**Hand-over after the visit to the regional civil protection agency**

They want an unmanned electric aeroplane with fixed wings that carries cargo inside it: radio batteries, infusion bags and tools for cut-off villages. Trucks cannot get through and their multicopters do not reach. They buy by open tender, on a call-off contract with other agencies: 200 aircraft a year. They expect to lose some, so this is a cheap product.

What the tender will ask:
- 5 kg of cargo, in a box of 160 x 190 x 70 mm. The crew changes the load by hand.
- 20 minutes in the air with full cargo.
- Take-off mass with cargo at most 16 kg.
- Span at most 2.1 m. Taken apart for the van, no item longer than 1.35 m.
- Take-off and landing on 150 m of mown grass or gravel. It must take a touchdown at 1.2 m/s sink with full cargo.
- Two people rig it without tools. A broken half of a wing is replaced at the strip.
- Control electronics are exchangeable unit by unit, on plugs, so that later lots can be bought elsewhere.
- If the propulsion fails, it must stay steerable down to the ground.
- Light rain and wet grass.

Given interfaces:
- Their stock of six-cell packs: 22.2 V, 4.5 Ah, 145 x 47 x 43 mm, XT60 plugs. Chargers are in the vans.
- Telemetry on 915 MHz.

Our side: the usual light-airframe and machine shop, with sheet and plate cutting, routing, machining, bending, welding, polymer printing, foam and sheet moulding and painting. Suppliers do castings, injection moulding, extrusions, springs, circuit boards and coatings. We have no composite lay-up, but we can buy stock tube.

---

**Weight, lift and a 150 m strip**

I start from mass. My specification budgets 8.05 kg with packs and without cargo. The pieces add up to more: about 9.3 kg, plus 0.3 kg of harness, an estimate until one is weighed. I size everything for the heavier figure: 9.6 + 5 = 14.6 kg, or 143 N.

Lifting rotors would need over 143 N to hover. The agency has strips, so a rolling take-off with half that thrust does the job. To lift off at 18 m/s (dynamic pressure 198 Pa) at a mean lift coefficient of 0.67, I need 143 / (198 x 0.67) = 1.08 m². A single wing at the 2.1 m span limit would need a chord of 514 mm. Two surfaces share the area instead: a rear wing of 1,894 x 355 mm and a canard of 1,394 x 290 mm. Both have constant chord, so one core mould serves each.

The canard also settles where the cargo goes. The load must lie on the centre of gravity, or every delivery changes the trim. With a conventional layout the wing spar crosses there too. Between the cargo tub's underside and the deck I have about 106 mm. A 21 mm spar sleeve would leave 85, and the tub is 88 high. With the canard, the spars cross at x = 104 and 866 mm from the nose, and the bay at x = 460 is clear.

The motor sits at the tail on a pylon, as a pusher. Four of the agency's packs, 2.64 kg at about x = 100, balance it, all but a little ballast in the nose. The price is that the aircraft always flies with all four. They hold 4 x 4.5 x 22.2 = 400 Wh. If cruise takes 780 W, 80% of that lasts 25 minutes.

**Skeleton and skins**

Without lay-up, I choose between bent aluminium skins and moulded foam over plywood. The deck curves in two directions, which aluminium would need press tools for, and it keeps its dents. So a laser-cut birch skeleton carries the loads: 3 mm cross frames half-lapped with 2 mm bay walls, and 1.5 mm sides. Self-skinned foam closes it. Tabs and slots with 0.1 mm of glue play a side locate the pieces, so the skeleton largely jigs itself.

Each wing or canard half has two identical hollow foam cores, a flat laser-cut lower skin and three plywood ribs. The panel slides on a bought carbon tube, 20 x 18 mm. At 4 g, with half the weight on the wing, each panel lifts 109 N at 360 mm: 39 N m on 270 mm³, or 144 MPa; the tube's maker must confirm its strength. The tube ends at y = 600. Beyond it, 9 N m would put 55 MPa on the panel's phenolic sleeve alone, so that section goes into the load test. An 8 mm aluminium root pin takes the twist, and one thumb screw from below locks the panel to it.

**A long way back to the main wheels**

The propeller is 483 mm across and clears the ground by 89 mm. With the main axle just behind the cargo, at x = 560, the blades would strike at about 8 degrees nose-up. At x = 908 they strike at about 19, and the legs bolt under two frames close to the wing spar. So I put them there and accept that the nose gear carries (908 − 455) / 728 = 62% of the weight.

The nose leg therefore gets a real strut: 40 mm of travel on a steel tube of 12 x 8 mm, raked 17 degrees. Its spring rises from 58 to 445 N and takes 10.1 J. At 1.2 m/s the nose's share is 0.62 x 10.5 = 6.5 J. I estimate 685 N at the wheels in a harder landing, at 1.5 m/s. Across the rake that is 200 N, which gives 26 N m at the steering arm's pin hole, the tube's weakest section: about 310 MPa. Hence 42CrMo4, quenched and tempered to yield at 900; the parts list must still say so, and the hole's fatigue has to be worked out.

The main legs are 5 mm 7075 plate and are their own springs. An estimated 180 N at each wheel, 235 mm outboard of the first bend, makes 42 N m on 188 mm³, or 225 MPa. That is under half of the yield, about 500.

**Torque at each axis**

- Propeller: a 280 rpm/V outrunner drives it directly. Full throttle on the ground draws an estimated 65 A at 22.2 V, or 2.2 N m, and 81 A on full packs, or 2.8 N m, against 2 rated and 3 peak. That rules out minutes of standing. For a take-off it isn't proven either: 7% below the peak is too little on an estimate. The current must be measured, and capped to what the motor's maker allows for the climb. Thrust passes through the shaft's circlip into the motor's aft ball bearing.
- Ailerons: at 25 m/s and full deflection, with a hinge coefficient of 0.2, 0.2 x 383 Pa x 0.072 m² x 0.103 m = 0.57 N m. A standard servo on a 1:1 linkage gives 0.66 rated and 2 at stall. The elevators are smaller and use the same servo.
- Steering: the trail is 12.6 mm. A side load of half the static nose load, 45 N, needs 0.57 N m. The same servo, geared 15 to 25, gives 1.1.

The surfaces turn on 6 mm aluminium tubes in plain plastic bushes.

**Wires, and a dead motor**

The packs meet in a distributor with a 40 A fuse each. From there the motor branch runs through a 100 A fuse, current sensor, arming plug and speed controller. The control branch leaves the distributor through its own 7.5 A fuse, ahead of the motor's, to a board with one converter per servo and one for the avionics. A blown motor fuse thus leaves the servos live. The distributor itself stays common to both, so the board has a standby battery of its own: four cells, 14.8 V and 0.45 Ah, behind a 10 A fuse and a diode. Even full, at 16.8 V, it lies below the 18 V of empty flight packs, so it gives nothing until they are cut off. A second diode, where the flight packs' branch enters the board, keeps it from draining back into a shorted distributor. 80% of its 6.7 Wh feeds the control branch's peak, 5 A at 22.2 V or 111 W, for 2.9 minutes. At an estimated 3 m/s of sink that is a glide from 500 m.

Power runs down the left of the cargo bay and signals down the right. Most of the electrics ride on one belly hatch and drop with it after seven screws. To take it away, the power leads need plugs, which aren't in the model yet.

**Making and rigging it**

At 200 a year, laser-cut sheet needs no tools, and foam moulds pay only for the deck, pylon, cores and control surfaces. The cargo tub is formed ABS. Servo holders, horns and pin blocks are printed PA12. Pins and seats are turned, and the nose leg and steering arm are milled.

The shop builds the nose box first, then slots walls and frames together and adds firewall, floor, sill and sides. The harness goes in before belly and deck close the body. Motor and gear follow, then the panels.

At the strip, the crew plugs in each panel's lead, slides the panel home and turns its screw. Packs go up through a chin hatch with two thumb screws. The standby battery rides on that hatch; it is plugged in before the hatch closes, and unplugged after the flight. The cargo hatch hangs by keyholes on four slackened thumb screws, slides 20 mm forward, and is locked by a fifth.

**Against the tender**

- 5 kg and the box: the box fits, as the tub's floor is 189 x 219 mm inside with 81 mm above the strap bridges. Carrying 5 kg through gusts is to be tested.
- 20 minutes: to be tested; estimate 25.
- 16 kg: to be weighed with brakes fitted. Without them the summed estimate is 14.6 kg, 1.6 kg over my own budget. That leaves 1.4 kg for the brakes, which count twice, as ballast must match them.
- Span 2.1 m: met, 1,897 mm over the fins.
- Longest item 1.35 m: met, 1,200 mm, the wing spar; the body with its propeller on is 1,197 mm.
- 150 m strip: missed for the landing, as nothing surely stops the aircraft in that length until the main wheels get brakes. The take-off is to be tested. The canard must raise the heavy nose, ballast included, with at least 80 N, a lift coefficient of 1.0 at 18 m/s. That is tight, so the canard's greatest lift has to be worked out first.
- 1.2 m/s sink: the nose spring has the energy; the whole gear is to be drop-tested.
- Rigging without tools: met for panels, packs and cargo. The propeller needs a pin spanner and a hex key, so it stays on in the van.
- Wing half replaced at the strip: one thumb screw and one plug, but a spare's fit is unproven, as each root pin is bonded to suit its first panel, with 0.1 mm of play. All must be set with one master panel for each of the four places, and swaps tried.
- Electronics on plugs: met for the flight controller, receiver, radio and sensors on its ports; missed for the speed controller and current sensor until their power leads get plugs; the main fuse is bolted in.
- Steerable without propulsion: met for a motor, controller or motor-fuse fault, and, from up to about 500 m, for a failed distributor, as the standby battery then feeds servos and avionics. That is one more battery to charge; as the vans' chargers are for six cells, a small one for it comes in the box.
- Light rain: to be tested. The plywood skins and hatches are painted and the cargo hatch is sealed, but the cooling openings are not; they need spray guards. On wet grass the braked wheels, with 38% of the weight, need a grip of 16 / 54 = 0.3, which has to be measured.
- Their packs and 915 MHz: met, with bays for 145 x 47 x 43 mm, XT60 sockets and a 915 MHz radio.
- Price: not costed; that must be done before we bid.

Two more risks are my own choices. Without ballast I estimate a stability margin of only 3 to 10% of the mean chord. To bring even the low estimate to the usual 5%, the centre of gravity must lie 0.02 x 331 = 7 mm further forward. A steel bar of 25 x 6 x 140 mm and 0.16 kg, glued on the nose strip, and the standby battery see to that: (0.16 x 424 + 0.075 x 403) / 14.6 = 7 mm, to x = 455. The cargo lies 5 mm behind that point, so a delivery moves it by less than 3 mm. The margin must still be proven in flight in small steps. And there are no rudders or wheel brakes, so crosswind landings rely on ailerons and nose steering. The main wheels must get brakes, worked separately to keep the run straight: stopping from 18 m/s takes 18² / (2 x 150) = 1.1 m/s², more than free-rolling wheels surely give. Each brake must hold 14.6 x 1.1 / 2 x 0.059 = 0.47 N m. Its kind, its seat on the leg, its control and its weight have still to be worked out, and the ballast bar must grow to match. The crosswind it then bears has to be tested.

The model that follows has no brakes yet. We will not release the aircraft to you until they are fitted, and tested together with the standby battery and the ballast.

design.py (build123d, millimetres) builds the pieces and their assembly, and ends with product, the parts list, where each made piece names the folder of its shop programs. Its other words: bodies: what moves as one, the first standing still; joins: how the copies of a body hold; joints: a tree, each at 0 in the pose drawn; stops: copies that meet at the end of a range; loops: pins that close a linkage; rolls: how it runs on the floor; springs: their two ends; cables: drawn only; order: each copy with the way it comes from, and how far; show: about six seconds of the product at work; along: threaded on before the wire is fixed; bends: pressed aside as the other moves; carries: the load of its use; yearly: how many are made in a year; spec: the ratings, loads, sizes and flows of such a product; drives: what moves each axis; tools: tool points with their payload; balances: it walks, flies, swims or balances. Part 1 of 4:

FILE: design.py
import functools
import math
from collections import namedtuple

from build123d import *


# ---- Stock and fits
PLY, THICK_PLY, THIN_PLY, SKIN_PLY = 3, 6, 2, 1.5  # birch plywood
FOAM_WALL, DECK_WALL, FOAM_SKIN = 3.2, 3, 3
PLAY = 0.1  # on each side of a tab, sleeve or insert, for the glue
DRAFT = 2
LEAD_IN = 0.5  # chamfer on bores and shaft ends
CLEAR = {3: 3.4, 4: 4.5, 5: 5.5, 6: 6.1}  # screw holes; the M6 is an axle and fits closely

# ---- Lifting body
HALF_WIDTH, EDGE_R, SKIRT = 227, 15, 21
INSIDE, DECK_INSIDE = HALF_WIDTH - SKIN_PLY, HALF_WIDTH - PLY
NOSE_Z, NOSE_R, NOSE_BAR = 263, 16, 30
CROWN = [(NOSE_R, 90, 38), (130, 38, 18), (500, 18, 9), (1550, 9, 2), (1650, 2, -4.5), (6000, -4.5, -8.5)]  # radius, slope from, slope to
BELLY_Z, CHIN_ANGLE, CHIN_R = 221, 8, 30
FLOOR_Z = BELLY_Z + FOAM_SKIN
BEYOND_TAIL, BELOW_BELLY = 1140, 180
CHIN = Pos(NOSE_R, 0, NOSE_Z) * Rot(0, CHIN_ANGLE, 0) * Pos(0, 0, -NOSE_R)  # x runs down the flat under the nose
CHIN_RUN = (CHIN.position.Z - BELLY_Z - CHIN_R * (1 - math.cos(math.radians(CHIN_ANGLE)))) / math.sin(math.radians(CHIN_ANGLE))
CHIN_START = 16.5
SILL = CHIN * Pos(0, 0, FOAM_SKIN)

# ---- Frame
FRAME_X = [206, 348, 601, 890, 923]  # front faces; the last two are the main gear's beams
WALL_Y, CHEEK_Y, WEB_Y, PACK_RIB_Y, STRINGER_Y = 150, 35, 20, 101, 50
WALL_T = THIN_PLY  # bay walls, pack ribs, pylon webs and deck stringers
LONGERON, LONGERON_X = 6, FRAME_X[0] + PLY
RAIL_X, RAIL_DEPTH, RAIL_LOBE = (60, 965), 8, 5  # upper longerons, with a lobe round each sleeve and root pin
RIM, BEAM_RIM, WINDOW_R, TAB = 9, 11, 7, 20
NOSE_RIM = 22  # over and under the nose frame's bay windows, where it carries the nose gear's load out to the walls
SIDE_TAB_Z = {0: (252, 267), 3: (235, 252), 4: (235, 247)}  # frames that pass through the sides, under the wing roots
CHEEK_TAB_Z, CHEEK_WINDOW, LEAD_NOTCH = [245, 290], (290, 339, 279, 319), (314, 328, 234)
WEB_TAB_Z = (238, 260)
WALL_WINDOWS = [(175, 198), (364, 468), (484, 588), (614, 725), (735, 846), (944, 1004), (1012, 1072)]
WALL_RIM, WALL_ARCH = 8, 24  # round a window, and over the avionics bay
TIE_X, TIE_Z, TIE_W, TIE_T, BUNDLE_D = 476, 262, 3.6, 1.2, {-1: 12, 1: 4.5}  # cable ties on the bay walls, left and right
CHANNEL_Y, BAY_WINDOW_Y, GEAR_CHANNEL_Y = (163, 210), (57, 134), (190, 211)
FLOOR_TAB_Y, FLOOR_END, FLOOR_HALF = 60, 620, 162
GEAR_PLATE_W, GEAR_PLATE_Y = 54, (92, 203)
GEAR_TENONS = [(GEAR_PLATE_Y[0], 140), (165, 195)]  # the inner one is the frame's lower chord, in a slot that is open inboard
SCOOP_X, SCOOP_L, SCOOP_W, SCOOP_H, SCOOP_WALL, SCOOP_LAP, SCOOP_BARS = 990, 50, 36, 16, 3, 5, 3  # feeds the motor, between the pylon webs

# ---- Hatches and bays
HatchSize = namedtuple("HatchSize", "x0 x1 half ear screws")
CARGO = HatchSize(363, 589, 121, 36, [(x, y) for x in (400, 560) for y in (-138.5, 138.5)] + [(470, -138.5)])  # four in keyholes, and the lock screw
AVIONICS = HatchSize(217, 340, 198, 19, [(x, y) for x in (230, 327) for y in (-209, 209)] + [(217, -25), (217, 25), (338, 0)])
BATTERY = HatchSize(24.5, 172, 78, 22, [(86, -89), (86, 89)])  # along the chin
HATCH_LAP, HATCH_GAP, SEAL_W, SEAL_T, SEAL_GAP, SEAL_STOP_D = 6, 0.5, 5, 3, THIN_PLY, 14
KEYHOLE_D, KEYHOLE_SLIDE = 24, 20
EAR_PAST = 14  # the cargo hatch reaches out to each screw with an ear, which ends so far behind it
FLOOR_TENONS = [x for x, _ in CARGO.screws[:4:2]]  # the bay walls take the load beside each screw
GEAR_WINDOW, STRUT_SLOT = (227, 328, 30), (254, 17)  # under the nose gear's box: from, to and half width
PAYLOAD_KG, CARGO_X = 5, 460  # the tub lies on the centre of gravity, so the load leaves the trim as it is
TUB_L, TUB_W, TUB_H, TUB_WALL, TUB_R, TUB_DRAFT = 200, 230, 88, 0.8, 15, 3
BRIDGE_X, BRIDGE_L, BRIDGE_W, BRIDGE_H, BRIDGE_EYE, CARGO_LOOP = 60, 50, 12, 6, (1, 3), (160, 60)
STRAP_W, STRAP_T = 20, 1.5

# ---- Four packs lie on the chin, ahead of and behind the canard's spar; they balance the aircraft, which always flies with all four
PACK_L, PACK_W, PACK_H, PACK_R, PACK_PLAY, PACK_SWELL = 145, 47, 43, 3, 0.5, 2.5
PACK_X, PACK_Y = [48.5, 123.5], 144.5
BATTEN_X, BATTEN_L = [64, 123.5], 122  # padded strips over the packs
PACK_RIB_FROM, PACK_RIB_TO, SILL_END, SILL_TABS = 44, 178, 185, [(76, 96), (150, 163)]
SILL_WINDOWS = [(110, 141), (159, 210)]
PACK_STOP_X, PACK_STOP_H, PACK_STOP_TABS = (32, 140), 14, [40, 112]
BALLAST = (140, 6, 25)  # steel flat on the nose strip, between the front packs

# ---- Electrics: power on the left of the avionics hatch, control on its right
TRAY_XY, TRAY_L, TRAY_W, DAMPER_PITCH = (251, 68), 66, 58, (55, 46)
DAMPER_D, DAMPER_H, DAMPER_NECK, DAMPER_HEAD = 10, 9, 5, (7, 1.5)
TRAY_Z = FLOOR_Z + DAMPER_H
ACROSS = Rot(0, 0, 90)
Module = namedtuple("Module", "place l w h pitch ports")  # ports: sockets in the top
DISTRIBUTOR = Module(Pos(FRAME_X[0], 0, 262) * Rot(0, -90, 0) * ACROSS, 100, 40, 18, 86, [])
FUSE_HOLDER = Module(Pos(236, -168, FLOOR_Z) * ACROSS, 52, 24, 20, 40, [])
POWER_MODULE = Module(Pos(236, -108, FLOOR_Z) * ACROSS, 44, 26, 14, 32, [(-3, -7)])
SPEED_CONTROLLER = Module(Pos(314, -125, FLOOR_Z) * ACROSS, 76, 42, 20, 62, [])
RADIO = Module(Pos(299, 68, FLOOR_Z) * ACROSS, 50, 26, 11, 38, [(12, 0)])
RECEIVER = Module(Pos(326, 68, FLOOR_Z) * ACROSS, 40, 24, 10, 28, [(3, 0)])
AUTOPILOT = Module(Pos(*TRAY_XY, TRAY_Z + THIN_PLY) * ACROSS, 56, 42, 16, 44, [(-10, 14), (3, 14), (17, 14), (-17, -14), (-6, -14), (5, -14), (17, -14)])
SATELLITE = Module(Pos(378, 190, FLOOR_Z + PLY), 46, 46, 14, 30, [])
AIRSPEED_XY = (170, 125)
AIRSPEED = Module(SILL * Pos(*AIRSPEED_XY, PLY) * ACROSS, 30, 20, 9, 20, [])
STANDBY_XY = (43, 0)  # on the battery hatch, ahead of the canard's spar
STANDBY = Module(SILL * Pos(*STANDBY_XY) * ACROSS, 60, 32, 34, 48, [(0, 0)])
HATCH_MODULES = [FUSE_HOLDER, POWER_MODULE, SPEED_CONTROLLER, RADIO, RECEIVER]
MODULE_TAP, PORT, HEAD_ROOM = 8, (7, 5, 3), 8
XT60, XT60_GRIP, XT60_POLES, XT60_PITCH = (16, 8, 9), 14, 7.2, 24  # length, width and depth of the socket
AS150, AS150_GRIP, AS150_POLES = (31, 16, 14), 22, 16
ARMING_XY, AIR_INLET = (246, -51), (272, -130, 56, 6)
BOARD_XY, BOARD_L, BOARD_W, BOARD_T, BOARD_R, BOARD_HOLE, BOARD_EDGE, STANDOFF_H = (278, 148), 112, 96, 1.6, 3, 3.2, 4.5, 10
BOARD_HOLES = [(i * (BOARD_L / 2 - BOARD_EDGE), j * (BOARD_W / 2 - BOARD_EDGE)) for i in (-1, 1) for j in (-1, 1)]
BOARD = Pos(*BOARD_XY, FLOOR_Z + STANDOFF_H)
BOARD_INLET, BOARD_LINK, BOARD_SERVO_X, BOARD_ROWS = (33.5, -40), (-31, -40), 50.5, [-14, 9, 32]  # plugs on the board
BOARD_SERVOS = [(side * BOARD_SERVO_X, BOARD_ROWS[row]) for side, row in ((1, 1), (1, 2), (-1, 1), (-1, 2), (1, 0))]  # left and right aileron, left and right elevator, steering
PITOT_XY, PITOT_D, PITOT_L, PITOT_MAST, PITOT_DROP, HOSE_D = (170, 178), 4, 60, 8, 26, 3  # under the chin, where the flow follows the skin at any angle of attack

# ---- Wings: Clark Y in per cent of the chord, measured from its flat underside
CLARK_NOSE = (1.5, 3.5, 35)  # radius, height of its centre, and degrees to each side
CLARK_TOP = [(1.25, 5.5), (2.5, 6.5), (5, 7.9), (10, 9.6), (20, 11.3), (30, 11.7), (40, 11.3), (50, 10.4), (60, 9.05), (70, 7.3), (80, 5.25), (90, 3), (100, 0.65)]
CLARK_CHIN = [(1.25, 1.5), (2.8, 0.45), (5, 0)]  # fuller than the true section, to meet the flat lower skin
Foil = namedtuple("Foil", "name surface place chord tip hinge nose_r spar spar_l plug link windows travel")
WING = Foil("Wing", "Aileron", Pos(777, 0, 228) * Rot(0, 1, 0), 355, 947, 252, 12.5, (89, 21), 1200, (131, 16), 92, [(22, 71), (107, 178), (188, 226)], [-20, 20])
CANARD = Foil("Canard", "Elevator", Pos(22, 0, 256) * Rot(0, 3, 0), 290, 697, 210, 10, (81, 17), 1000, (152, 15), 60, [(18, 63), (99, 162)], [-15, 25])
SPAR_D, SPAR_WALL, SLEEVE_PLAY, SLEEVE_WALL = 20, 1, 0.2, 0.5
SLEEVE_D = SPAR_D + SLEEVE_PLAY + 2 * SLEEVE_WALL
PIN, PIN_D, PIN_FLANGE, PIN_TIP = (172, 13), 8, (14, 2), 1.5  # root pins, which take a panel's twist and its thumb screw
ROOT_Y = HALF_WIDTH + PLY  # the root rib's outboard face
PIN_FROM, PIN_TO, PANEL_SCREW_Y = INSIDE - PLY, 259, 250
BLOCK_D, BLOCK_W, BLOCK_BOSS = 13, 19, 10
STOP_T, END_PLAY, RIB_RIM = 6, 0.5, 7
POCKETS, POCKET_LAND, POCKET_WALL, POCKET_DRAFT = 3, 6, (4.6, 3), 1  # in each half of a control surface; wall at the mouth and behind it
HINGE_GAP, COVE_LIP, STUB, END_GAP, TRAILING_R = 1, 7, 15, 1.5, 1.6
FENCE_H, FENCE_FROM, FENCE_PAST = 4, 0.15, 6  # the middle rib stands proud toward its hinge
TORQUE_D, TORQUE_WALL, TORQUE_END, HINGE_HOLE = 6, 0.5, 1, 8
PLUG_L, PLUG_W, PLUG_BEHIND, PLUG_GRIP, PLUG_ROOM = 14, 7, 5, 7, 1.5  # root plugs on slack leads, plugged in before the panel slides home
FIN_FRONT = [(1112, 172), (930, 173), (850, 178), (795, 187), (760, 204), (746, 235), (756, 264), (790, 297), (862, 330), (1000, 361), (1160, 380), (1208, 381)]
FIN_BACK = [(1226, 374), (1230, 357), (1193, 298), (1153, 242), (1120, 176)]
ENDPLATE_FRONT = [(45, 237), (21, 247), (8, 271), (19, 294), (45, 307), (90, 313), (170, 304), (250, 288), (342, 265)]
ENDPLATE_BACK = [(386, 198), (278, 222)]

# ---- Standard servo, 25-tooth spline, and its linkage
SERVO_L, SERVO_W, SERVO_EARS, SERVO_EAR_T, SERVO_UP, SERVO_DOWN, SERVO_MID = 40.4, 20, 54.5, 2.5, 10, 26.7, -10.1
SERVO_HOLES = [(SERVO_MID + x, y) for x in (-24.75, 24.75) for y in (-5, 5)]
SERVO_COLLAR, SPLINE_D, SPLINE_TOP, SERVO_LEAD = 11.6, 5.9, 15.4, (10.1, 0, -22.7)
ARM_R, ARM_INNER_R, ARM_T, ARM_MID, ARM_BOSS, ARM_TIP_R = 25, 15, 3, 16.1, 1, 4
BALL_D, BALL_W, ROD_END_L, ROD_END_TAP = 7.94, 6, 21, 10
BALL_Z = ARM_MID + ARM_T / 2 + ARM_BOSS + BALL_W / 2
STEERING_LINK_L, ROD_SHORT = 63, 26  # between the balls; a pushrod is so much shorter
SERVO_Z, SERVO_INBOARD = 13.2, 36  # axis above the underside; ears inboard of the middle rib
HOLDER_X, HOLDER_Y, HOLDER_T, HOLDER_LUG = 38, (-30, 26), 2, 8
HOLDER_SCREWS = [(x, y) for x in (-34, 34) for y in (-24, 20)]
HOLDER_LEDGE, PILOT = 4, 2.3
HORN_T, HORN_W, HORN_BACK, HORN_TONGUE = 4, 10, 7, (30, 8)

# ---- Pylon and propeller drive
THRUST_ANGLE = 3
THRUST = Pos(1121, 0, 328) * Rot(0, -THRUST_ANGLE, 0)  # x runs aft along the shaft from the firewall
PYLON_FRONT = (590, [(0, 321), (11, 319), (17, 314), (18, 309), (15, 304), (15, 299), (22, 293), (31, 284), (37, 274)])
PYLON_REAR = (1130, [(0, 362), (19, 357), (30, 346), (33, 333), (31.5, 318), (30, 303), (38, 280), (53, 260), (63, 240)])  # its waist leaves 3 round the motor's bell
PYLON_WALL = 3.5
PYLON_TIP = 660  # the feather edge ahead of this is moulded with the deck
DECK_OPENING = [(975, 23), (BEYOND_TAIL, 51)]
STEM, STEM_ROOM = [(47, -72), (31, -48), (24, -32), (24, -21)], 25.5  # firewall above the transom, and its hollow round the motor
TRANSOM_Z, TRANSOM_TAB, STEM_TABS = (-103.8, -81.5), (-97, -87), [(-96, -76), (-60, -40)]
FIREWALL_BOLTS = [(y, z) for z in (-32, -64) for y in (-10, 10)]
MOTOR_PLATE_T, MOTOR_PLATE_W, MOTOR_PCD, MOTOR_VENT_R, MOTOR_VENT_D = 5, 40, 30, 17, 7  # four M4 on 30
MOTOR_D, MOTOR_L, MOTOR_BASE, STATOR_D, STATOR_L, SHAFT_D, SHAFT_END, SHAFT_FLAT = 49, 58, 14, 42, 30, 8, 31, 3.5
MOTOR_SCREWS = [(y * MOTOR_PCD / 8 ** 0.5, z * MOTOR_PCD / 8 ** 0.5) for y in (-1, 1) for z in (-1, 1)]
MOTOR_LEAD_X, MOTOR_TAP, MOTOR_BEARING, MOTOR_BEARINGS = -11, 10, (16, 10.8, 5), [-5, -52]  # two 688 ball bearings
CIRCLIP_GROOVE, CIRCLIP_T, CIRCLIP_BACK, CIRCLIP_LUG, CIRCLIP_EYE, CIRCLIP_GAP = (7.6, 0.9), 0.8, 1.5, (3.2, 2.4), 1.2, 1.8  # DIN 471 8 x 0.8
DRIVER_X, DRIVER_D, DRIVER_FLANGE_D, DRIVER_FLANGE_T, DRIVER_CONE = 8, 20, 40, 6, 4
DRIVER_SCREWS, SET_SCREW_D, SET_SCREW_L, SHAFT_FIT = [14, 24], 4, 6, 0.01
PROP_SEAT, PROP_HUB_L, PROP_HUB_D, PROP_BORE, PROP_D, BLADES = 42, 18, 30, 10, 483, 3
BLADE_ROOT, BLADE_SWEEP, BLADE_RAKE = 11, 0.12, 1  # radius, share of the chord, and degrees forward
BLADE = [(15, 10, 38), (27, 8, 37), (39, 6.5, 35), (47, 5.5, 31), (50, 5, 27), (49, 4.5, 23), (46.5, 4, 20),
         (42.5, 3.5, 18), (37.5, 3, 16), (32, 2.6, 14), (26.5, 2.2, 13), (20, 1.8, 12), (12, 1.4, 11)]  # chord, thickness and angle, root to tip
STUD_END, STUD_THREAD, RELIEF_D, RELIEF_W, LOCK_TAP = 70.5, 10, 7.8, 4, (10, 12.5)  # the lock screw's thread and core hole are so deep
PROP_NUT_D, PROP_NUT_L, PROP_NUT_R, TOMMY = 36, 15, 5, (4, 7)
NUT_RECESS, LOCK_WASHER = (25, 4), (16, 4.3, 1.2)

# ---- Landing gear
MAIN_X, MAIN_Y, MAIN_D, MAIN_W, MAIN_HUB = 908, 416, 118, 34, 70
NOSE_X, NOSE_D, NOSE_W, NOSE_HUB, RAKE = 180, 86, 22, 52, 17
AXLE_D, BEARING_OD, BEARING_W, RING_D, SPACER_L, HUB_GRIP = 6, 13, 5, 8.2, 6, 0.06  # 686 bearings, pressed into nylon hubs
WHEEL_CORE = SPACER_L / 2 + BEARING_W
LEG_T, LEG_R, LEG_ANGLE, LEG_ROOT_W, LEG_TIP_W, LEG_PAD_Y, LEG_KNEE_Y, LEG_BOLTS, LEG_END_W = 5, 25, 35.5, 45, 32, 100, 190, [112, 162], 20
LEG_FACE_Y = MAIN_Y - WHEEL_CORE - 2 * SPACER_L
STRUT = Pos(NOSE_X, 0, NOSE_D / 2) * Rot(0, RAKE, 0)  # z runs up the steering axis from the axle
NOSE_LEG_T, NOSE_LEG_L, NOSE_LEG_W, NOSE_LEG_R = 16, 105, 37, 13
NOSE_WHEEL_Y = NOSE_LEG_T / 2 + SPACER_L + WHEEL_CORE
JOURNAL_D, JOURNAL_BORE, STRUT_Z, STROKE = 12, 8, (55, 282), 40  # the leg slides on the steering shaft
JOURNAL_FIT, LEG_BORE, LEG_BORE_Z = 0.05, 12.1, 13  # off the shaft's diameter; the leg's bore has room for its hard coat
STRUT_PIN_Z, STRUT_PIN_L, CROSS_PIN, STRUT_KEYWAY = 96, 32, 3, 3.2
SEAT_PLATE_Z, SEAT_PLATE_W, SEAT_D, SEAT_L, SEAT_FLANGE, SEAT_BORE = [202, 208, 270], 40, 18, 14, (24, 2), 14  # the lower plate is double
SEAT_Z = SEAT_PLATE_Z[::2]
BUSH_L, BUSH_FLANGE = 12, (20, 1)
TILLER_D, TILLER_H, TILLER_T, TILLER_PIN_Z, CROSS_PIN_L = 20, 12, 5, 8, 20
TILLER_Z = SEAT_Z[0] + SEAT_L - SEAT_FLANGE[1] + BUSH_FLANGE[1]
SHAFT_SPACER = (15, 1.3, SEAT_Z[1] - SEAT_FLANGE[1] - BUSH_FLANGE[1] - TILLER_Z - TILLER_H - END_PLAY)
SPRING_WIRE, SPRING_OD, SPRING_COILS, SPRING_FREE = 3.5, 30, 8.5, 93  # 9.7 N/mm: 58 N at rest and 445 N at the end of the stroke
SPRING_SEAT, SPRING_PILOT, SPRING_SEAT_BORE = (32, 4), (22, 3), 12.3
SPRING_Z = NOSE_LEG_L + SPRING_SEAT[1]
SPRING_L = SEAT_Z[0] - SEAT_FLANGE[1] - SPRING_SEAT[1] - SPRING_Z
BUFFER = (20, 13, 47)  # rubber inside the spring, for the last 6 of the stroke
STEER_SERVO_Z = TILLER_Z + TILLER_T + BALL_W / 2 + BALL_Z
STEER_SERVO_X = math.sqrt(STEERING_LINK_L ** 2 + ARM_INNER_R ** 2 - ARM_R ** 2)  # the link is in the arm's inner hole, and square to it
STEER_SKEW = math.degrees(math.atan2(ARM_R, STEER_SERVO_X) - math.atan2(ARM_INNER_R, STEERING_LINK_L))
CRADLE_X, CRADLE_T = (22, 79), 5  # the steering servo's, behind the shaft
TEE_NUTS, TEE_SHEET, SHORT_BARREL, LONG_BARREL = {4: (15, 5.5), 5: (17, 6.5)}, 1.2, 2.8, 5.5  # flange and hole; bonded pattern for thin plywood

CUT, KEEP = Mode.SUBTRACT, Mode.INTERSECT
UP = (Align.CENTER, Align.CENTER, Align.MIN)
DOWN = (Align.CENTER, Align.CENTER, Align.MAX)
SIDES = (-1, 1)


# ======== Sketch helpers

def rect(x0, x1, y0, y1, r=0, mode=Mode.ADD):
    with Locations(((x0 + x1) / 2, (y0 + y1) / 2)):
        if r:
            RectangleRounded(abs(x1 - x0), abs(y1 - y0), r, mode=mode)
        else:
            Rectangle(abs(x1 - x0), abs(y1 - y0), mode=mode)


def slot(x0, x1, y0, y1):
    """The opening for a tab of that size."""
    rect(min(x0, x1) - PLAY, max(x0, x1) + PLAY, min(y0, y1) - PLAY, max(y0, y1) + PLAY, mode=CUT)


def holes(d, *places):
    with Locations(*places):
        Circle(d / 2, mode=CUT)


def outline(*points, mode=Mode.ADD):
    turns_left = sum(a[0] * b[1] - a[1] * b[0] for a, b in zip(points, points[1:] + points[:1])) > 0
    Polygon(*(points if turns_left else points[::-1]), align=None, mode=mode)


def station(place, x, z):
    """The x and z in the aircraft of a point given in a wing's, the strut's or the thrust line's frame."""
    point = (place * Pos(x, 0, z)).position
    return point.X, point.Z


def side_view(place):
    """Such a frame as a place in a sketch on the XZ plane."""
    return Pos(place.position.X, place.position.Z) * Rot(0, 0, -place.orientation.Y)


def turned(*points):
    """Revolves an outline of radii and heights about z into the part that is being built."""
    with BuildSketch(Plane.XZ) as half:
        outline(*points)
    revolve(half.sketch, Axis.Z)


# ======== Body lines

def crown(inset):
    """Centre, radius and three points of each arc of the deck's profile, so far under its surface."""
    normal = lambda a: Vector(-math.sin(math.radians(a)), math.cos(math.radians(a)))
    point, arcs = Vector(0, NOSE_Z), []
    for r, start, end in CROWN:
        centre = point - normal(start) * r
        point = centre + normal(end) * r
        if r > inset:
            arcs.append((centre, r - inset, [centre + normal(a) * (r - inset) for a in (start, (start + end) / 2, end)]))
    return arcs


def deck_z(x, inset=DECK_WALL):
    for centre, r, points in crown(inset):
        if x <= points[-1].X:
            return centre.Y + math.sqrt(r * r - (x - centre.X) ** 2)
    return points[-1].Y + (x - points[-1].X) * math.tan(math.radians(CROWN[-1][2]))


def under_deck(inset):
    arcs = [points for _, _, points in crown(inset)]
    first, last = arcs[0][0], arcs[-1][-1]
    with BuildSketch() as sketch:
        with BuildLine():
            for points in arcs:
                ThreePointArc(*points)
            Polyline(last, (BEYOND_TAIL, deck_z(BEYOND_TAIL, inset)), (BEYOND_TAIL, BELOW_BELLY), (first.X, BELOW_BELLY), first)
        make_face()
    return sketch.sketch


def over_belly(lift):
    start, knee = station(CHIN, 0, lift), station(CHIN, CHIN_RUN, lift)
    flat = (station(CHIN, CHIN_RUN, CHIN_R)[0], BELLY_Z + lift)
    with BuildSketch() as sketch:
        with BuildLine():
            RadiusArc(knee, flat, lift - CHIN_R)
            Polyline(flat, (BEYOND_TAIL, flat[1]), (BEYOND_TAIL, 400), (start[0], 400), start, knee)
        make_face()
    return sketch.sketch


def trim_tail(ahead):
    with Locations(side_view(THRUST)):
        rect(-ahead, 100, -200, 100, mode=CUT)


def body_side(inset, lift, x0, ahead):
    """The room between deck and belly, from x0 to so far ahead of the tail's face."""
    with BuildSketch() as sketch:
        add(under_deck(inset))
        add(over_belly(lift), mode=KEEP)
        rect(x0, BEYOND_TAIL, BELOW_BELLY, 400, mode=KEEP)
        trim_tail(ahead)
    return sketch.sketch


@functools.cache
def dome(inset, half_width, edge_r):
    """All that lies under the deck's surface, with its rounded edges."""
    with BuildPart() as solid:
        extrude(Plane.XZ * under_deck(inset), amount=half_width, both=True)
        rims = [e for e in solid.edges() if abs(abs(e.center().Y) - half_width) < 0.01]
        fillet([e for e in rims if e.center().Z > BELOW_BELLY + 1 and e.center().X < BEYOND_TAIL - 1], edge_r)
    return solid.part


def behind_tail():
    with BuildPart() as block:
        with Locations(THRUST):
            Box(100, 600, 400, align=(Align.MIN, Align.CENTER, Align.CENTER))
    return block.part


def pylon_section(half, wall=0):
    """A section of the pylon in y and z, so far inside its skin."""
    points = [Vector(-y, z) for y, z in half[:0:-1]] + [Vector(y, z) for y, z in half]
    through = lambda points: Edge.make_spline(points, parameters=list(range(len(points))))
    skin, foot = through(points), BELOW_BELLY + 40 - wall
    points = [p + skin.tangent_at(p).rotate(Axis.Z, -90) * wall for p in points]
    with BuildSketch() as sketch:
        with BuildLine():
            add(through(points))
            Polyline(points[-1], (points[-1].X, foot), (points[0].X, foot), points[0])
        make_face()
    return sketch.sketch


@functools.cache
def pylon_body(wall=0):
    with BuildPart() as solid:
        loft([Plane.YZ.offset(x) * pylon_section(half, wall) for x, half in (PYLON_FRONT, PYLON_REAR)], ruled=True)
    return solid.part


def sleeve_holes(*foils):
    holes(SLEEVE_D + 2 * PLAY, *[station(foil.place, *foil.spar) for foil in foils])


def pin_holes():
    holes(PIN_D + 2 * PLAY, *[station(foil.place, *PIN) for foil in (WING, CANARD)])


def frame_heights(k):
    """Bottom, half-lap and top of a cross frame."""
    x = FRAME_X[k]
    on_chin = CHIN.position.Z + FOAM_SKIN / math.cos(math.radians(CHIN_ANGLE)) - (x - CHIN.position.X) * math.tan(math.radians(CHIN_ANGLE))
    bottom = max(FLOOR_Z, on_chin)
    top = min(deck_z(x), deck_z(x + PLY))
    return bottom, round((bottom + top) / 2), top


# ======== Body

def make_deck():
    with BuildPart() as room:
        add(dome(DECK_WALL, DECK_INSIDE, EDGE_R - PLY))
        extrude(Plane.XZ * under_deck(SKIRT), amount=HALF_WIDTH + 10, both=True)
        split(bisect_by=Plane.YZ.offset(NOSE_BAR))
    with BuildPart() as tip:
        add(pylon_body())
        split(bisect_by=Plane.YZ.offset(PYLON_TIP), keep=Keep.BOTTOM)
    with BuildPart() as deck:
        add(dome(0, HALF_WIDTH, EDGE_R))
        add(tip.part)
        add(room.part, mode=CUT)
        with BuildSketch(Plane.XZ):  # underside of the nose
            with BuildLine():
                chin = station(CHIN, 0, 0)
                RadiusArc((0, NOSE_Z), chin, -NOSE_R)
                Polyline(chin, station(CHIN, NOSE_BAR, 0), (2 * NOSE_BAR, BELOW_BELLY - 1), (-5, BELOW_BELLY - 1), (-5, NOSE_Z), (0, NOSE_Z))
            make_face()
        extrude(amount=HALF_WIDTH + 10, both=True, mode=CUT)
        add(behind_tail(), mode=CUT)
        with BuildSketch(Plane.XY.offset(BELOW_BELLY)):  # the webs, motor leads and cooling air pass up here
            outline(*DECK_OPENING, *[(x, -y) for x, y in DECK_OPENING[::-1]])
        extrude(amount=200, mode=CUT)
    return deck.part


def make_pylon():
    with BuildPart() as pylon:
        add(pylon_body())
        add(pylon_body(PYLON_WALL), mode=CUT)
        split(bisect_by=Plane.YZ.offset(PYLON_TIP))
        add(behind_tail(), mode=CUT)
        add(dome(0, HALF_WIDTH, EDGE_R), mode=CUT)
    return pylon.part


def hatch_sketch(hatch, gap=0, slide=0):
    with BuildSketch() as sketch:
        rect(hatch.x0 - HATCH_LAP - gap, hatch.x1 + HATCH_LAP + gap + slide, -hatch.half - hatch.ear - gap, hatch.half + hatch.ear + gap, WINDOW_R + gap)
    return sketch.sketch


def hatch_opening(hatch, screw_d, corner_r=WINDOW_R):
    rect(hatch.x0, hatch.x1, -hatch.half, hatch.half, corner_r, CUT)
    holes(screw_d, *hatch.screws)


def module_screws(*modules):
    return [module.place * Pos(side * module.pitch / 2, 0) for module in modules for side in SIDES]


def plan(places):
    return [(place.position.X, place.position.Y) for place in places]


AIRSPEED_SCREWS = [(AIRSPEED_XY[0], AIRSPEED_XY[1] + side * AIRSPEED.pitch / 2) for side in SIDES]


def chin_cutouts():
    reach = BATTERY.half + BATTERY.ear + HATCH_GAP
    with BuildSketch() as sketch:
        add(hatch_sketch(BATTERY, HATCH_GAP))
        rect(0, PACK_X[0], -reach, reach)
        with Locations(*AIRSPEED_SCREWS):
            Circle(HEAD_ROOM / 2)
        with Locations(PITOT_XY):
            Circle(PITOT_MAST / 2 + PLAY)
    return sketch.sketch


def belly_cutouts():
    with BuildSketch() as sketch:
        add([hatch_sketch(CARGO, HATCH_GAP, KEYHOLE_SLIDE), hatch_sketch(AVIONICS, HATCH_GAP)])
        with Locations(*plan(module_screws(SATELLITE))):
            Circle(HEAD_ROOM / 2)
        rect(SCOOP_X + 2 * SCOOP_LAP, SCOOP_X + SCOOP_L - SCOOP_LAP, SCOOP_WALL - SCOOP_W / 2, SCOOP_W / 2 - SCOOP_WALL, 3)
        for side in SIDES:
            rect(MAIN_X - LEG_ROOT_W / 2 - 1, MAIN_X + LEG_ROOT_W / 2 + 1, side * (LEG_PAD_Y - 2), side * (LEG_KNEE_Y + 10), 3)
    return sketch.sketch


BELLY_END = station(THRUST, 0, TRANSOM_Z[0])[0]


def make_belly():
    with BuildPart() as belly:
        with BuildSketch(Plane.XZ):
            add(over_belly(0))
            add(over_belly(FOAM_SKIN), mode=CUT)
            rect(0, BELLY_END, BELOW_BELLY, 400, mode=KEEP)
            with Locations(side_view(CHIN)):
                rect(-50, CHIN_START, -10, 200, mode=CUT)
        extrude(amount=INSIDE, both=True)
        extrude(CHIN * chin_cutouts(), amount=10, both=True, mode=CUT)
        extrude(Pos(0, 0, BELLY_Z) * belly_cutouts(), amount=10, both=True, mode=CUT)
    return belly.part


def make_air_scoop():
    """Glued under the belly, mouth forward; the bars keep stones out."""
    with BuildPart() as scoop:
        with BuildSketch(Plane.XZ):
            outline((0, 0), (0, -SCOOP_H), (SCOOP_L / 3, -SCOOP_H), (SCOOP_L + SCOOP_LAP, 0))
        extrude(amount=SCOOP_W / 2, both=True)
        with BuildSketch():
            rect(0, SCOOP_L + SCOOP_LAP, -SCOOP_W / 2 - SCOOP_LAP, SCOOP_W / 2 + SCOOP_LAP, 3)
        extrude(amount=-SCOOP_WALL)
        with BuildSketch(Plane.XZ):
            outline((0, 0), (0, SCOOP_WALL - SCOOP_H), (SCOOP_L / 3, SCOOP_WALL - SCOOP_H), (SCOOP_L, 0))
        extrude(amount=SCOOP_W / 2 - SCOOP_WALL, both=True, mode=CUT)
        with Locations((SCOOP_LAP, 0)), GridLocations(0, SCOOP_W / (SCOOP_BARS + 1), 1, SCOOP_BARS):
            Box(2 * SCOOP_LAP, SCOOP_WALL, SCOOP_H, align=DOWN)
    return scoop.part


def make_side():
    with BuildPart() as side:
        with BuildSketch(Plane.XZ):
            add(body_side(SKIRT, 0, NOSE_BAR, 0))
            sleeve_holes(WING, CANARD)
            pin_holes()
            for foil in (WING, CANARD):
                with Locations(side_view(foil.place) * Pos(*foil.plug)):
                    RectangleRounded(PLUG_L + 2 * PLUG_ROOM, PLUG_W + 2 * PLUG_ROOM, PLUG_ROOM, mode=CUT)
            for k, heights in SIDE_TAB_Z.items():
                slot(FRAME_X[k], FRAME_X[k] + PLY, *heights)
        extrude(amount=SKIN_PLY / 2, both=True)
    return side.part


def make_upper_longeron():
    """Carries the deck's skirt, and doubles the side where the panels bear on it."""
    with BuildPart() as rail:
        with BuildSketch(Plane.XZ):
            rect(*RAIL_X, BELLY_Z, 400)
            add(under_deck(SKIRT + RAIL_DEPTH), mode=CUT)
            for foil in (WING, CANARD):
                for spot, r in ((foil.spar, SLEEVE_D / 2 + RAIL_LOBE), (PIN, PIN_D / 2 + RAIL_LOBE)):
                    x, z = station(foil.place, *spot)
                    rect(x - r, x + r, max(z - r, FLOOR_Z + LONGERON + PLAY), 400, RAIL_LOBE)
            add(under_deck(SKIRT), mode=KEEP)
            sleeve_holes(WING, CANARD)
            pin_holes()
        extrude(amount=PLY / 2, both=True)
    return rail.part


def make_deck_stringer():
    """Shortens the foam's span over the cargo bay and behind it."""
    with BuildPart() as stringer:
        with BuildSketch(Plane.XZ):
            add(under_deck(DECK_WALL))
            add(under_deck(DECK_WALL + RAIL_DEPTH), mode=CUT)
            rect(FRAME_X[1], FRAME_X[3], BELLY_Z, 400, mode=KEEP)
        extrude(amount=WALL_T / 2, both=True)
    return stringer.part


LONGERON_L = math.floor(BELLY_END - THICK_PLY - 1 - LONGERON_X)
CHIN_LONGERON_L, NOSE_STRIP_L, KEEL_L = SILL_END - BATTERY.x0, 2 * INSIDE, FRAME_X[3] - FLOOR_END


def make_strip(length):
    """Spruce: the lower and chin longerons, the nose strip, the packs' battens and the keel."""
    with BuildPart() as strip:
        Box(length, LONGERON, LONGERON, align=(Align.MIN, Align.CENTER, Align.CENTER))
    return strip.part


def make_ballast_bar():
    """Its upper edges are rounded, as the packs slide past."""
    with BuildPart() as bar:
        Box(*BALLAST, align=UP)
        fillet(bar.edges().filter_by(Axis.X).group_by(Axis.Z)[-1], 2)
    return bar.part


def cross_frame(k, windows):
    """What the five frames share: outline, notches for the longerons and stringers, half-laps for the bay walls, and cable windows."""
    x, (bottom, lap, top) = FRAME_X[k], frame_heights(k)
    rail = [deck_z(x + end, inset) for inset in (SKIRT, SKIRT + RAIL_DEPTH) for end in (0, PLY)]
    with BuildSketch() as sketch:
        rect(-DECK_INSIDE, DECK_INSIDE, bottom, top)
        fillet(sketch.vertices().group_by(Axis.Y)[-1], EDGE_R - PLY + 0.5)
        rect(-INSIDE, INSIDE, bottom, min(rail))
        for side in SIDES:
            slot(side * (WALL_Y - WALL_T / 2), side * (WALL_Y + WALL_T / 2), lap, top)
            slot(side * (INSIDE - PLY), side * INSIDE, min(rail), max(rail))
            if x > LONGERON_X:
                rect(side * (INSIDE - LONGERON), side * INSIDE, bottom, bottom + LONGERON, mode=CUT)
            if FRAME_X[0] < x < FRAME_X[3]:
                slot(side * (STRINGER_Y - WALL_T / 2), side * (STRINGER_Y + WALL_T / 2), top - RAIL_DEPTH, top)
            if k in SIDE_TAB_Z:
                rect(side * INSIDE, side * HALF_WIDTH, *SIDE_TAB_Z[k])
            for y0, y1 in windows:
                rect(side * y0, side * y1, bottom + BEAM_RIM, top - (RIM if x < FRAME_X[3] else BEAM_RIM), WINDOW_R, CUT)
    return sketch.sketch


def cheek_slots():
    for side in SIDES:
        for z in CHEEK_TAB_Z:
            slot(side * (CHEEK_Y - PLY / 2), side * (CHEEK_Y + PLY / 2), z, z + TAB)


def floor_relief(half):
    """The floor passes under the frame, located by two tabs."""
    for y0, y1 in [(-half, -FLOOR_TAB_Y - TAB), (-FLOOR_TAB_Y, FLOOR_TAB_Y), (FLOOR_TAB_Y + TAB, half)]:
        rect(y0, y1, FLOOR_Z, FLOOR_Z + PLY, mode=CUT)


def gear_relief():
    """A gear plate passes under each end of the frame, on two tenons; the lower chord, which ties the legs together, runs uncut into the inner one."""
    ends = [GEAR_TENONS[0][1], *GEAR_TENONS[1], GEAR_PLATE_Y[1] + PLAY]
    for side in SIDES:
        for y0, y1 in zip(ends[::2], ends[1::2]):
            rect(side * y0, side * y1, FLOOR_Z, FLOOR_Z + THICK_PLY, mode=CUT)


def make_nose_frame():
    bottom, _, top = frame_heights(0)
    with BuildPart() as frame:
        with BuildSketch(Plane.YZ):
            add(cross_frame(0, [CHANNEL_Y]))
            cheek_slots()
            for side in SIDES:
                rect(*[side * y for y in BAY_WINDOW_Y], bottom + NOSE_RIM, top - NOSE_RIM, WINDOW_R, CUT)
            rect(RIM - CHEEK_Y, CHEEK_Y - RIM, bottom + NOSE_RIM, top - RIM, WINDOW_R, CUT)
            holes(CLEAR[3], *[(place.position.Y, place.position.Z) for place in module_screws(DISTRIBUTOR)])
        extrude(amount=PLY)
    return frame.part


def make_front_bay_frame():
    with BuildPart() as frame:
        with BuildSketch(Plane.YZ):
            add(cross_frame(1, [BAY_WINDOW_Y, CHANNEL_Y]))
            cheek_slots()
            rect(RIM - CHEEK_Y, CHEEK_Y - RIM, FLOOR_Z + PLY + RIM, frame_heights(1)[2] - RIM, WINDOW_R, CUT)
            floor_relief(INSIDE - LONGERON)
        extrude(amount=PLY)
    return frame.part


def make_rear_bay_frame():
    with BuildPart() as frame:
        with BuildSketch(Plane.YZ):
            add(cross_frame(2, [(-43, 43), BAY_WINDOW_Y, CHANNEL_Y]))
            floor_relief(FLOOR_HALF + PLAY)
        extrude(amount=PLY)
    return frame.part


def make_spar_frame():
    with BuildPart() as frame:
        with BuildSketch(Plane.YZ):
            add(cross_frame(3, [(-43, 43), (57, 92), GEAR_CHANNEL_Y]))
            gear_relief()
        extrude(amount=PLY)
    return frame.part


def make_pylon_frame():
    with BuildPart() as frame:
        with BuildSketch(Plane.YZ):
            add(cross_frame(4, [(-12, 12), (28, 92), GEAR_CHANNEL_Y]))
            gear_relief()
            for side in SIDES:
                slot(side * (WEB_Y - WALL_T / 2), side * (WEB_Y + WALL_T / 2), *WEB_TAB_Z)
        extrude(amount=PLY)
    return frame.part


def wall_window(x0, x1):
    """Its top follows the deck."""
    sill = FLOOR_Z + WALL_RIM + (PLY if x0 < FRAME_X[2] else 0)
    with BuildSketch() as sketch:
        outline((x0, sill), (x1, sill), (x1, deck_z(x1) - WALL_RIM), (x0, deck_z(x0) - WALL_RIM))
        fillet(sketch.vertices(), 5)
    return sketch.sketch


def pack_notches():
    """A wall's nose stands on the sill by two tenons and reaches over both packs."""
    ends = [0, *[x for tab in SILL_TABS for x in tab], SILL_END + PLAY]
    with Locations(side_view(SILL)):
        rect(0, PACK_RIB_FROM, -10, 100, mode=CUT)
        for x in PACK_X:
            rect(x - PACK_W / 2 - PACK_PLAY, x + PACK_W / 2 + PACK_PLAY, -10, PLY + PACK_H + PACK_SWELL, 2, CUT)
        for x in BATTEN_X:
            rect(x - LONGERON / 2 - PLAY, x + LONGERON / 2 + PLAY, 0, PLY + PACK_H + PACK_SWELL + LONGERON, mode=CUT)
        for x0, x1 in zip(ends[::2], ends[1::2]):
            rect(x0, x1, -10, PLY, mode=CUT)


def make_bay_wall():
    with BuildPart() as wall:
        with BuildSketch(Plane.XZ):
            add(body_side(DECK_WALL, FOAM_SKIN, NOSE_BAR, PLY))
            with Locations(side_view(THRUST)):
                rect(-PLY - 1, 0, *TRANSOM_TAB)
            pack_notches()
            rect(FRAME_X[0], FLOOR_END + PLAY, BELLY_Z, FLOOR_Z + PLY, mode=CUT)
            for x in FLOOR_TENONS:
                rect(x - TAB / 2, x + TAB / 2, FLOOR_Z, FLOOR_Z + PLY)
            rect(AVIONICS.x0, AVIONICS.x1, BELOW_BELLY, round(deck_z(AVIONICS.x0)) - WALL_ARCH, 2 * WINDOW_R, CUT)
            rect(MAIN_X - GEAR_PLATE_W / 2 - PLAY, MAIN_X + GEAR_PLATE_W / 2 + PLAY, BELLY_Z, FLOOR_Z + THICK_PLY, mode=CUT)
            for k, x in enumerate(FRAME_X):
                rect(x - PLAY, x + PLY + PLAY, BELLY_Z, frame_heights(k)[1], mode=CUT)
            sleeve_holes(WING, CANARD)
            for x0, x1 in WALL_WINDOWS:
                add(wall_window(x0, x1), mode=CUT)
            for k in SIDES:
                rect(TIE_X - TIE_W / 2 - 0.5, TIE_X + TIE_W / 2 + 0.5, TIE_Z + k * BUNDLE_D[1] / 2, TIE_Z + k * (BUNDLE_D[-1] / 2 + TIE_T + 0.5), mode=CUT)
        extrude(amount=WALL_T / 2, both=True)
    return wall.part


def make_pack_rib():
    """Hangs the sill from the canard's sleeve, beside the battery hatch."""
    with BuildPart() as rib:
        with BuildSketch(Plane.XZ):
            add(body_side(DECK_WALL, FOAM_SKIN, NOSE_BAR, PLY))
            rect(0, PACK_RIB_TO, BELOW_BELLY, 400, mode=KEEP)
            pack_notches()
            sleeve_holes(CANARD)
        extrude(amount=WALL_T / 2, both=True)
    return rib.part


def make_floor():
    with BuildPart() as floor:
        with BuildSketch():
            rect(FRAME_X[0] + PLY, FRAME_X[1] + 3 * PLY, LONGERON - INSIDE, INSIDE - LONGERON)
            rect(FRAME_X[1], FLOOR_END, -FLOOR_HALF, FLOOR_HALF)
            rect(FRAME_X[1], SATELLITE.place.position.X + SATELLITE.l / 2, 0, INSIDE - LONGERON)
            holes(CLEAR[3], *plan(module_screws(SATELLITE)))
            hatch_opening(CARGO, TEE_NUTS[4][1])
            rect(*GEAR_WINDOW[:2], -GEAR_WINDOW[2], GEAR_WINDOW[2], WINDOW_R, CUT)
            rect(FRAME_X[0], STRUT_SLOT[0], -STRUT_SLOT[1], STRUT_SLOT[1], mode=CUT)
            rect(*LEAD_NOTCH[:2], -2 * CHEEK_Y, 2 * CHEEK_Y, mode=CUT)
            holes(TEE_NUTS[4][1], *AVIONICS.screws)
            for side in SIDES:
                rect(AVIONICS.x0, AVIONICS.x1, side * (CHEEK_Y + PLY), side * AVIONICS.half, 2, CUT)
                for x in FRAME_X[1:3]:
                    slot(x, x + PLY, side * FLOOR_TAB_Y, side * (FLOOR_TAB_Y + TAB))
                for x in FLOOR_TENONS:
                    slot(x - TAB / 2, x + TAB / 2, side * (WALL_Y - WALL_T / 2), side * (WALL_Y + WALL_T / 2))
        extrude(amount=PLY)
    return floor.part


def make_battery_sill():
    """Frames the battery hatch; the packs go up through it and slide outboard on to it."""
    with BuildPart() as sill:
        with BuildSketch():
            rect(CHIN_START, SILL_END, -INSIDE, INSIDE)
            hatch_opening(BATTERY, TEE_NUTS[4][1], PACK_R)
            holes(CLEAR[3], *AIRSPEED_SCREWS)
            holes(PITOT_MAST + 2 * PLAY, PITOT_XY)
            for side in SIDES:
                for y in (PACK_RIB_Y, WALL_Y):
                    for tab in SILL_TABS:
                        slot(*tab, side * (y - WALL_T / 2), side * (y + WALL_T / 2))
                for y0, y1 in SILL_WINDOWS:
                    for x in PACK_X:
                        rect(x - PACK_W / 2 + WINDOW_R, x + PACK_W / 2 - WINDOW_R, side * y0, side * y1, WINDOW_R, CUT)
        extrude(amount=PLY)
    return sill.part


def make_gear_plate():
    """Two layers pass a main leg's moment into the two frames that stand on them; y runs outboard."""
    with BuildPart() as plate:
        with BuildSketch():
            rect(-GEAR_PLATE_W / 2, GEAR_PLATE_W / 2, *GEAR_PLATE_Y, 3)
            holes(TEE_NUTS[5][1], *[(0, y) for y in LEG_BOLTS])
            for x in FRAME_X[3:]:
                for tenon in GEAR_TENONS:
                    slot(x - MAIN_X, x + PLY - MAIN_X, *tenon)
        extrude(amount=PLY)
    return plate.part


def stem():
    with BuildSketch() as sketch:
        outline((STEM[0][0], TRANSOM_Z[0]), *STEM, *[(-y, z) for y, z in STEM[::-1]], (-STEM[0][0], TRANSOM_Z[0]))
        holes(2 * STEM_ROOM, (0, 0))
        holes(TEE_NUTS[4][1], *FIREWALL_BOLTS)
        for side in SIDES:
            for heights in STEM_TABS:
                slot(side * (WEB_Y - WALL_T / 2), side * (WEB_Y + WALL_T / 2), *heights)
    return sketch.sketch


def make_firewall():
    """Transom and pylon stem in one, square to the thrust line."""
    with BuildPart() as firewall:
        with BuildSketch(Plane.YZ) as shape:
            rect(-DECK_INSIDE, DECK_INSIDE, *TRANSOM_Z)
            fillet(shape.vertices().group_by(Axis.Y)[-1], EDGE_R - PLY + 0.5)
            rect(-INSIDE, INSIDE, TRANSOM_Z[0], TRANSOM_Z[1] + DECK_WALL - SKIRT)
            rect(-STEM[0][0], STEM[0][0], *TRANSOM_Z, mode=CUT)
            add(stem())
            for side in SIDES:
                slot(side * (WALL_Y - WALL_T / 2), side * (WALL_Y + WALL_T / 2), *TRANSOM_TAB)
        extrude(amount=-PLY)
    return firewall.part


def make_firewall_doubler():
    with BuildPart() as doubler:
        with BuildSketch(Plane.YZ):
            add(stem())
            rect(-STEM[1][0], STEM[1][0], TRANSOM_Z[0], 0, mode=KEEP)
        extrude(amount=-PLY)
    return doubler.part


def make_pylon_web():
    """Braces the firewall up to the motor; the two are the walls of the cooling duct."""
    x0, foot = FRAME_X[4] + PLY, DECK_OPENING[0][0] + 3
    with BuildPart() as web:
        with BuildSketch(Plane.XZ):
            top = STEM[-1][1] - 1
            outline((x0, FLOOR_Z), (BEYOND_TAIL, FLOOR_Z), station(THRUST, 5, top), station(THRUST, -30, top), (foot, deck_z(foot)), (x0, deck_z(x0)))
            trim_tail(THICK_PLY)
            rect(FRAME_X[4], x0, *WEB_TAB_Z)
            add(wall_window(x0 + WALL_RIM, foot), mode=CUT)
            with Locations(side_view(THRUST)):
                for heights in STEM_TABS:
                    rect(-THICK_PLY - 1, 0, *heights)
        extrude(amount=WALL_T / 2, both=True)
    return web.part


# ======== Hatches, cargo tub and trays

def hatch_plate(hatch):
    with BuildSketch() as sketch:
        add(hatch_sketch(hatch))
        holes(CLEAR[4], *hatch.screws)
    return sketch.sketch


def make_cargo_hatch():
    """Goes up over the heads of four slackened thumb screws and slides forward, so that it hangs before it is tightened."""
    with BuildPart() as hatch:
        with BuildSketch() as shape:
            rect(CARGO.x0 - HATCH_LAP, CARGO.x1 + HATCH_LAP, -CARGO.half - HATCH_LAP, CARGO.half + HATCH_LAP)
            for (x, y), ahead in zip(CARGO.screws, 4 * [KEYHOLE_D / 2 + BEAM_RIM] + [EAR_PAST]):
                rect(x - KEYHOLE_SLIDE - ahead, x + EAR_PAST, 0, math.copysign(CARGO.half + CARGO.ear, y))
            fillet(shape.vertices(), WINDOW_R)
            holes(CLEAR[4], *CARGO.screws)
            for x, y in CARGO.screws[:4]:
                holes(KEYHOLE_D, (x - KEYHOLE_SLIDE, y))
                outline((x, y - CLEAR[4] / 2), (x, y + CLEAR[4] / 2), (x - KEYHOLE_SLIDE, y + CLEAR[4]), (x - KEYHOLE_SLIDE, y - CLEAR[4]), mode=CUT)
        extrude(amount=PLY)
    return hatch.part


PACK_STOP_Y = PACK_Y - PACK_L / 2 - PLY / 2


def make_battery_hatch():
    with BuildPart() as hatch:
        with BuildSketch():
            add(hatch_plate(BATTERY))
            for side in SIDES:
                for x in PACK_STOP_TABS:
                    slot(x, x + TAB, side * PACK_STOP_Y - PLY / 2, side * PACK_STOP_Y + PLY / 2)
            holes(CLEAR[3], *[(STANDBY_XY[0], side * STANDBY.pitch / 2) for side in SIDES])
        extrude(amount=THIN_PLY)
    return hatch.part


def make_pack_stop():
    """Stands on the battery hatch, which only shuts when the packs are home, and keeps them there."""
    with BuildPart() as stop:
        with BuildSketch(Plane.XZ) as shape:
            rect(*PACK_STOP_X, 0, PACK_STOP_H)
            fillet(shape.vertices().group_by(Axis.Y)[-1], WINDOW_R)
            for x in PACK_STOP_TABS:
                rect(x, x + TAB, -THIN_PLY, 0)
        extrude(amount=PLY / 2, both=True)
    return stop.part


DAMPERS = [(TRAY_XY[0] + i * DAMPER_PITCH[0] / 2, TRAY_XY[1] + j * DAMPER_PITCH[1] / 2) for i in SIDES for j in SIDES]

def make_avionics_hatch():
    """Carries the electrics, and drops out with them past the nose strut."""
    with BuildPart() as hatch:
        with BuildSketch():
            add(hatch_plate(AVIONICS))
            rect(FRAME_X[0] - TAB, STRUT_SLOT[0], -STRUT_SLOT[1], STRUT_SLOT[1], STRUT_SLOT[1] - 1, CUT)
            holes(CLEAR[3], *plan(module_screws(*HATCH_MODULES)))
            holes(DAMPER_NECK, *DAMPERS)
            with Locations(BOARD_XY):
                holes(CLEAR[3], *BOARD_HOLES)
            with Locations(ARMING_XY):
                slot(-AS150[0] / 2, AS150[0] / 2, -AS150[1] / 2, AS150[1] / 2)
            with Locations(AIR_INLET[:2]), GridLocations(2 * AIR_INLET[3], 0, 3, 1):
                SlotOverall(*AIR_INLET[2:], rotation=90, mode=CUT)
        extrude(amount=THIN_PLY)
    return hatch.part


def make_hatch_seal():
    """Sponge strip, stuck round the opening."""
    with BuildPart() as seal:
        with BuildSketch():
            rect(CARGO.x0 - SEAL_W, CARGO.x1 + SEAL_W, -CARGO.half - SEAL_W, CARGO.half + SEAL_W, WINDOW_R + SEAL_W)
            rect(CARGO.x0, CARGO.x1, -CARGO.half, CARGO.half, WINDOW_R, CUT)
        extrude(amount=SEAL_T)
    return seal.part


def make_seal_stop():
    """Round each hatch screw, outside the seal; it ends the squeeze at a third."""
    with BuildPart() as stop:
        Cylinder(SEAL_STOP_D / 2, SEAL_GAP, align=UP)
        Hole(CLEAR[4] / 2)
    return stop.part


def tub_body(wall, height):
    lean = TUB_H * math.tan(math.radians(TUB_DRAFT))
    with BuildPart() as solid:
        with BuildSketch(Plane.XY.offset(wall)):
            RectangleRounded(TUB_L - 2 * (lean + wall), TUB_W - 2 * (lean + wall), TUB_R - wall)
        extrude(amount=height - wall, taper=-TUB_DRAFT)
        fillet(solid.edges().group_by(Axis.Z)[0], TUB_R / 2 - wall)
    return solid.part


def make_cargo_tub():
    with BuildPart() as tub:
        add(tub_body(0, TUB_H))
        add(tub_body(TUB_WALL, TUB_H + 1), mode=CUT)
    return tub.part


def make_strap_bridge():
    with BuildPart() as bridge:
        with BuildSketch(Plane.YZ) as shape:
            rect(-BRIDGE_L / 2, BRIDGE_L / 2, 0, BRIDGE_H)
            chamfer(shape.vertices().group_by(Axis.Y)[-1], 3)
            rect(-STRAP_W / 2 - 1, STRAP_W / 2 + 1, *BRIDGE_EYE, mode=CUT)
        extrude(amount=BRIDGE_W / 2, both=True)
    return bridge.part


def make_avionics_tray():
    """Floats on four dampers under the flight controller."""
    with BuildPart() as tray:
        with BuildSketch():
            with Locations(TRAY_XY):
                RectangleRounded(TRAY_L, TRAY_W, 5)
            holes(DAMPER_NECK, *DAMPERS)
            holes(CLEAR[3], *plan(module_screws(AUTOPILOT)))
        extrude(amount=THIN_PLY)
    return tray.part


def make_power_board():
    with BuildPart() as board:
        with BuildSketch():
            RectangleRounded(BOARD_L, BOARD_W, BOARD_R)
            holes(BOARD_HOLE, *BOARD_HOLES)
        extrude(amount=BOARD_T)
    return board.part


# ======== Wing and canard panels, in the foil's frame: x from the leading edge, z from the flat underside

def mid_y(foil):
    return (HALF_WIDTH + foil.tip) / 2


def core_length(foil):
    return (foil.tip - HALF_WIDTH - 3 * PLY) / 2


def skin_x(foil):
    """Where the lower skin begins and ends."""
    return CLARK_CHIN[-1][0] * foil.chord / 100 + 1, foil.hinge - foil.nose_r - HINGE_GAP


def servo_x(foil):
    return foil.hinge - math.sqrt(foil.link ** 2 - (SERVO_Z - foil.nose_r) ** 2)


def wedge_angle(foil):
    """Half the angle between a control surface's faces."""
    return math.degrees(math.atan2(foil.nose_r - TRAILING_R, foil.chord - TRAILING_R - foil.hinge))


def airfoil(foil, drop=0):
    sized = lambda rows: [(x * foil.chord / 100, z * foil.chord / 100 - drop) for x, z in rows]
    r, height, angle = CLARK_NOSE
    with BuildSketch() as sketch:
        with BuildLine():
            nose = CenterArc(*sized([(r, height)]), r * foil.chord / 100, 180 - angle, 2 * angle)
            top = Spline(nose @ 0, *sized(CLARK_TOP), tangents=[-(nose % 0), (1, -0.24)], tangent_scalars=(1, 1))
            chin = Spline(nose @ 1, *sized(CLARK_CHIN), tangents=[nose % 1, (1, 0)], tangent_scalars=(1, 1))
            Polyline(chin @ 1, (foil.chord, -drop), top @ 1)
        make_face()
    return sketch.sketch


def foil_top(foil, x):
    return max(p.Y for p in airfoil(foil).edges().sort_by(SortBy.LENGTH)[-1].find_intersection_points(Axis((x, 0, 0), (0, 1, 0))))


def drafted(x0, x1, height, mode=Mode.ADD):
    lean = height * math.tan(math.radians(DRAFT))
    outline((x0, 0), (x1, 0), (x1 - lean, height), (x0 + lean, height), mode=mode)


def groove(centre, d):
    """A saddle for a sleeve, open downward."""
    r, lean = d / 2 + PLAY, centre[1] * math.tan(math.radians(DRAFT))
    with Locations(centre):
        Circle(r)
    outline((centre[0] - r - lean, -1), (centre[0] + r + lean, -1), (centre[0] + r, centre[1]), (centre[0] - r, centre[1]))


def make_core(foil):
    """Half a panel: nose, upper skin, spar saddle, cross rib and hinge cove; the lower skin closes it."""
    half, (skin0, skin1) = core_length(foil) / 2, skin_x(foil)
    with BuildSketch(Plane.XZ) as hollow:
        drafted(skin0 + FOAM_WALL, foil.spar[0] - SPAR_D / 4, 50)
        drafted(foil.spar[0] + SLEEVE_D / 2 + FOAM_WALL + 0.5, skin1 - FOAM_WALL, 50)
        add(airfoil(foil, FOAM_WALL), mode=KEEP)
    with BuildPart() as core:
        with BuildSketch(Plane.XZ):
            add(airfoil(foil))
            rect(foil.hinge - COVE_LIP, foil.chord + 1, -1, 50, mode=CUT)
            holes(2 * (foil.nose_r + HINGE_GAP), (foil.hinge, foil.nose_r))
            rect(skin1, foil.hinge, -1, foil.nose_r, mode=CUT)
            rect(skin0, foil.hinge, -1, FOAM_SKIN, mode=CUT)
        extrude(amount=half, both=True)
        with BuildSketch(Plane.XZ):
            groove(foil.spar, SLEEVE_D)
            groove((foil.plug[0], 10), 8)  # servo lead through the cross rib
        extrude(amount=half, both=True, mode=CUT)
        for side in SIDES:
            extrude(Pos(0, side * FOAM_WALL / 2) * hollow.sketch, amount=half, dir=(0, side, 0), mode=CUT)
    return core.part


def make_lower_skin(foil):
    """y runs outboard from the middle rib."""
    reach = core_length(foil) + PLY / 2
    with BuildPart() as skin:
        with BuildSketch():
            rect(*skin_x(foil), -reach, reach)
            with Locations((servo_x(foil) + SERVO_MID, -SERVO_INBOARD)):
                rect(-HOLDER_X - 0.5, HOLDER_X + 0.5, HOLDER_Y[0] - 0.5, HOLDER_Y[1] + 0.5, 3.5, CUT)
            holes(BLOCK_BOSS + 0.5, (PIN[0], PANEL_SCREW_Y - mid_y(foil)))
        extrude(amount=FOAM_SKIN / 2, both=True)
    return skin.part


def rib_windows(foil, lift=0, every=1):
    for x0, x1 in foil.windows[::every]:
        rect(x0, x1, lift + RIB_RIM - 1, round(min(foil_top(foil, x0), foil_top(foil, x1))) - RIB_RIM + 2, 4, CUT)


def make_root_rib(foil):
    with BuildPart() as rib:
        with BuildSketch(Plane.XZ):
            add(airfoil(foil))
            holes(SLEEVE_D + 2 * PLAY, foil.spar)
            holes(PIN_D + 2 * PLAY, PIN)
            rib_windows(foil, every=2)
            holes(HINGE_HOLE + PLAY, (foil.hinge, foil.nose_r))
            with Locations(foil.plug):
                slot(-PLUG_L / 2, PLUG_L / 2, -PLUG_W / 2, PLUG_W / 2)
        extrude(amount=PLY / 2, both=True)
    return rib.part
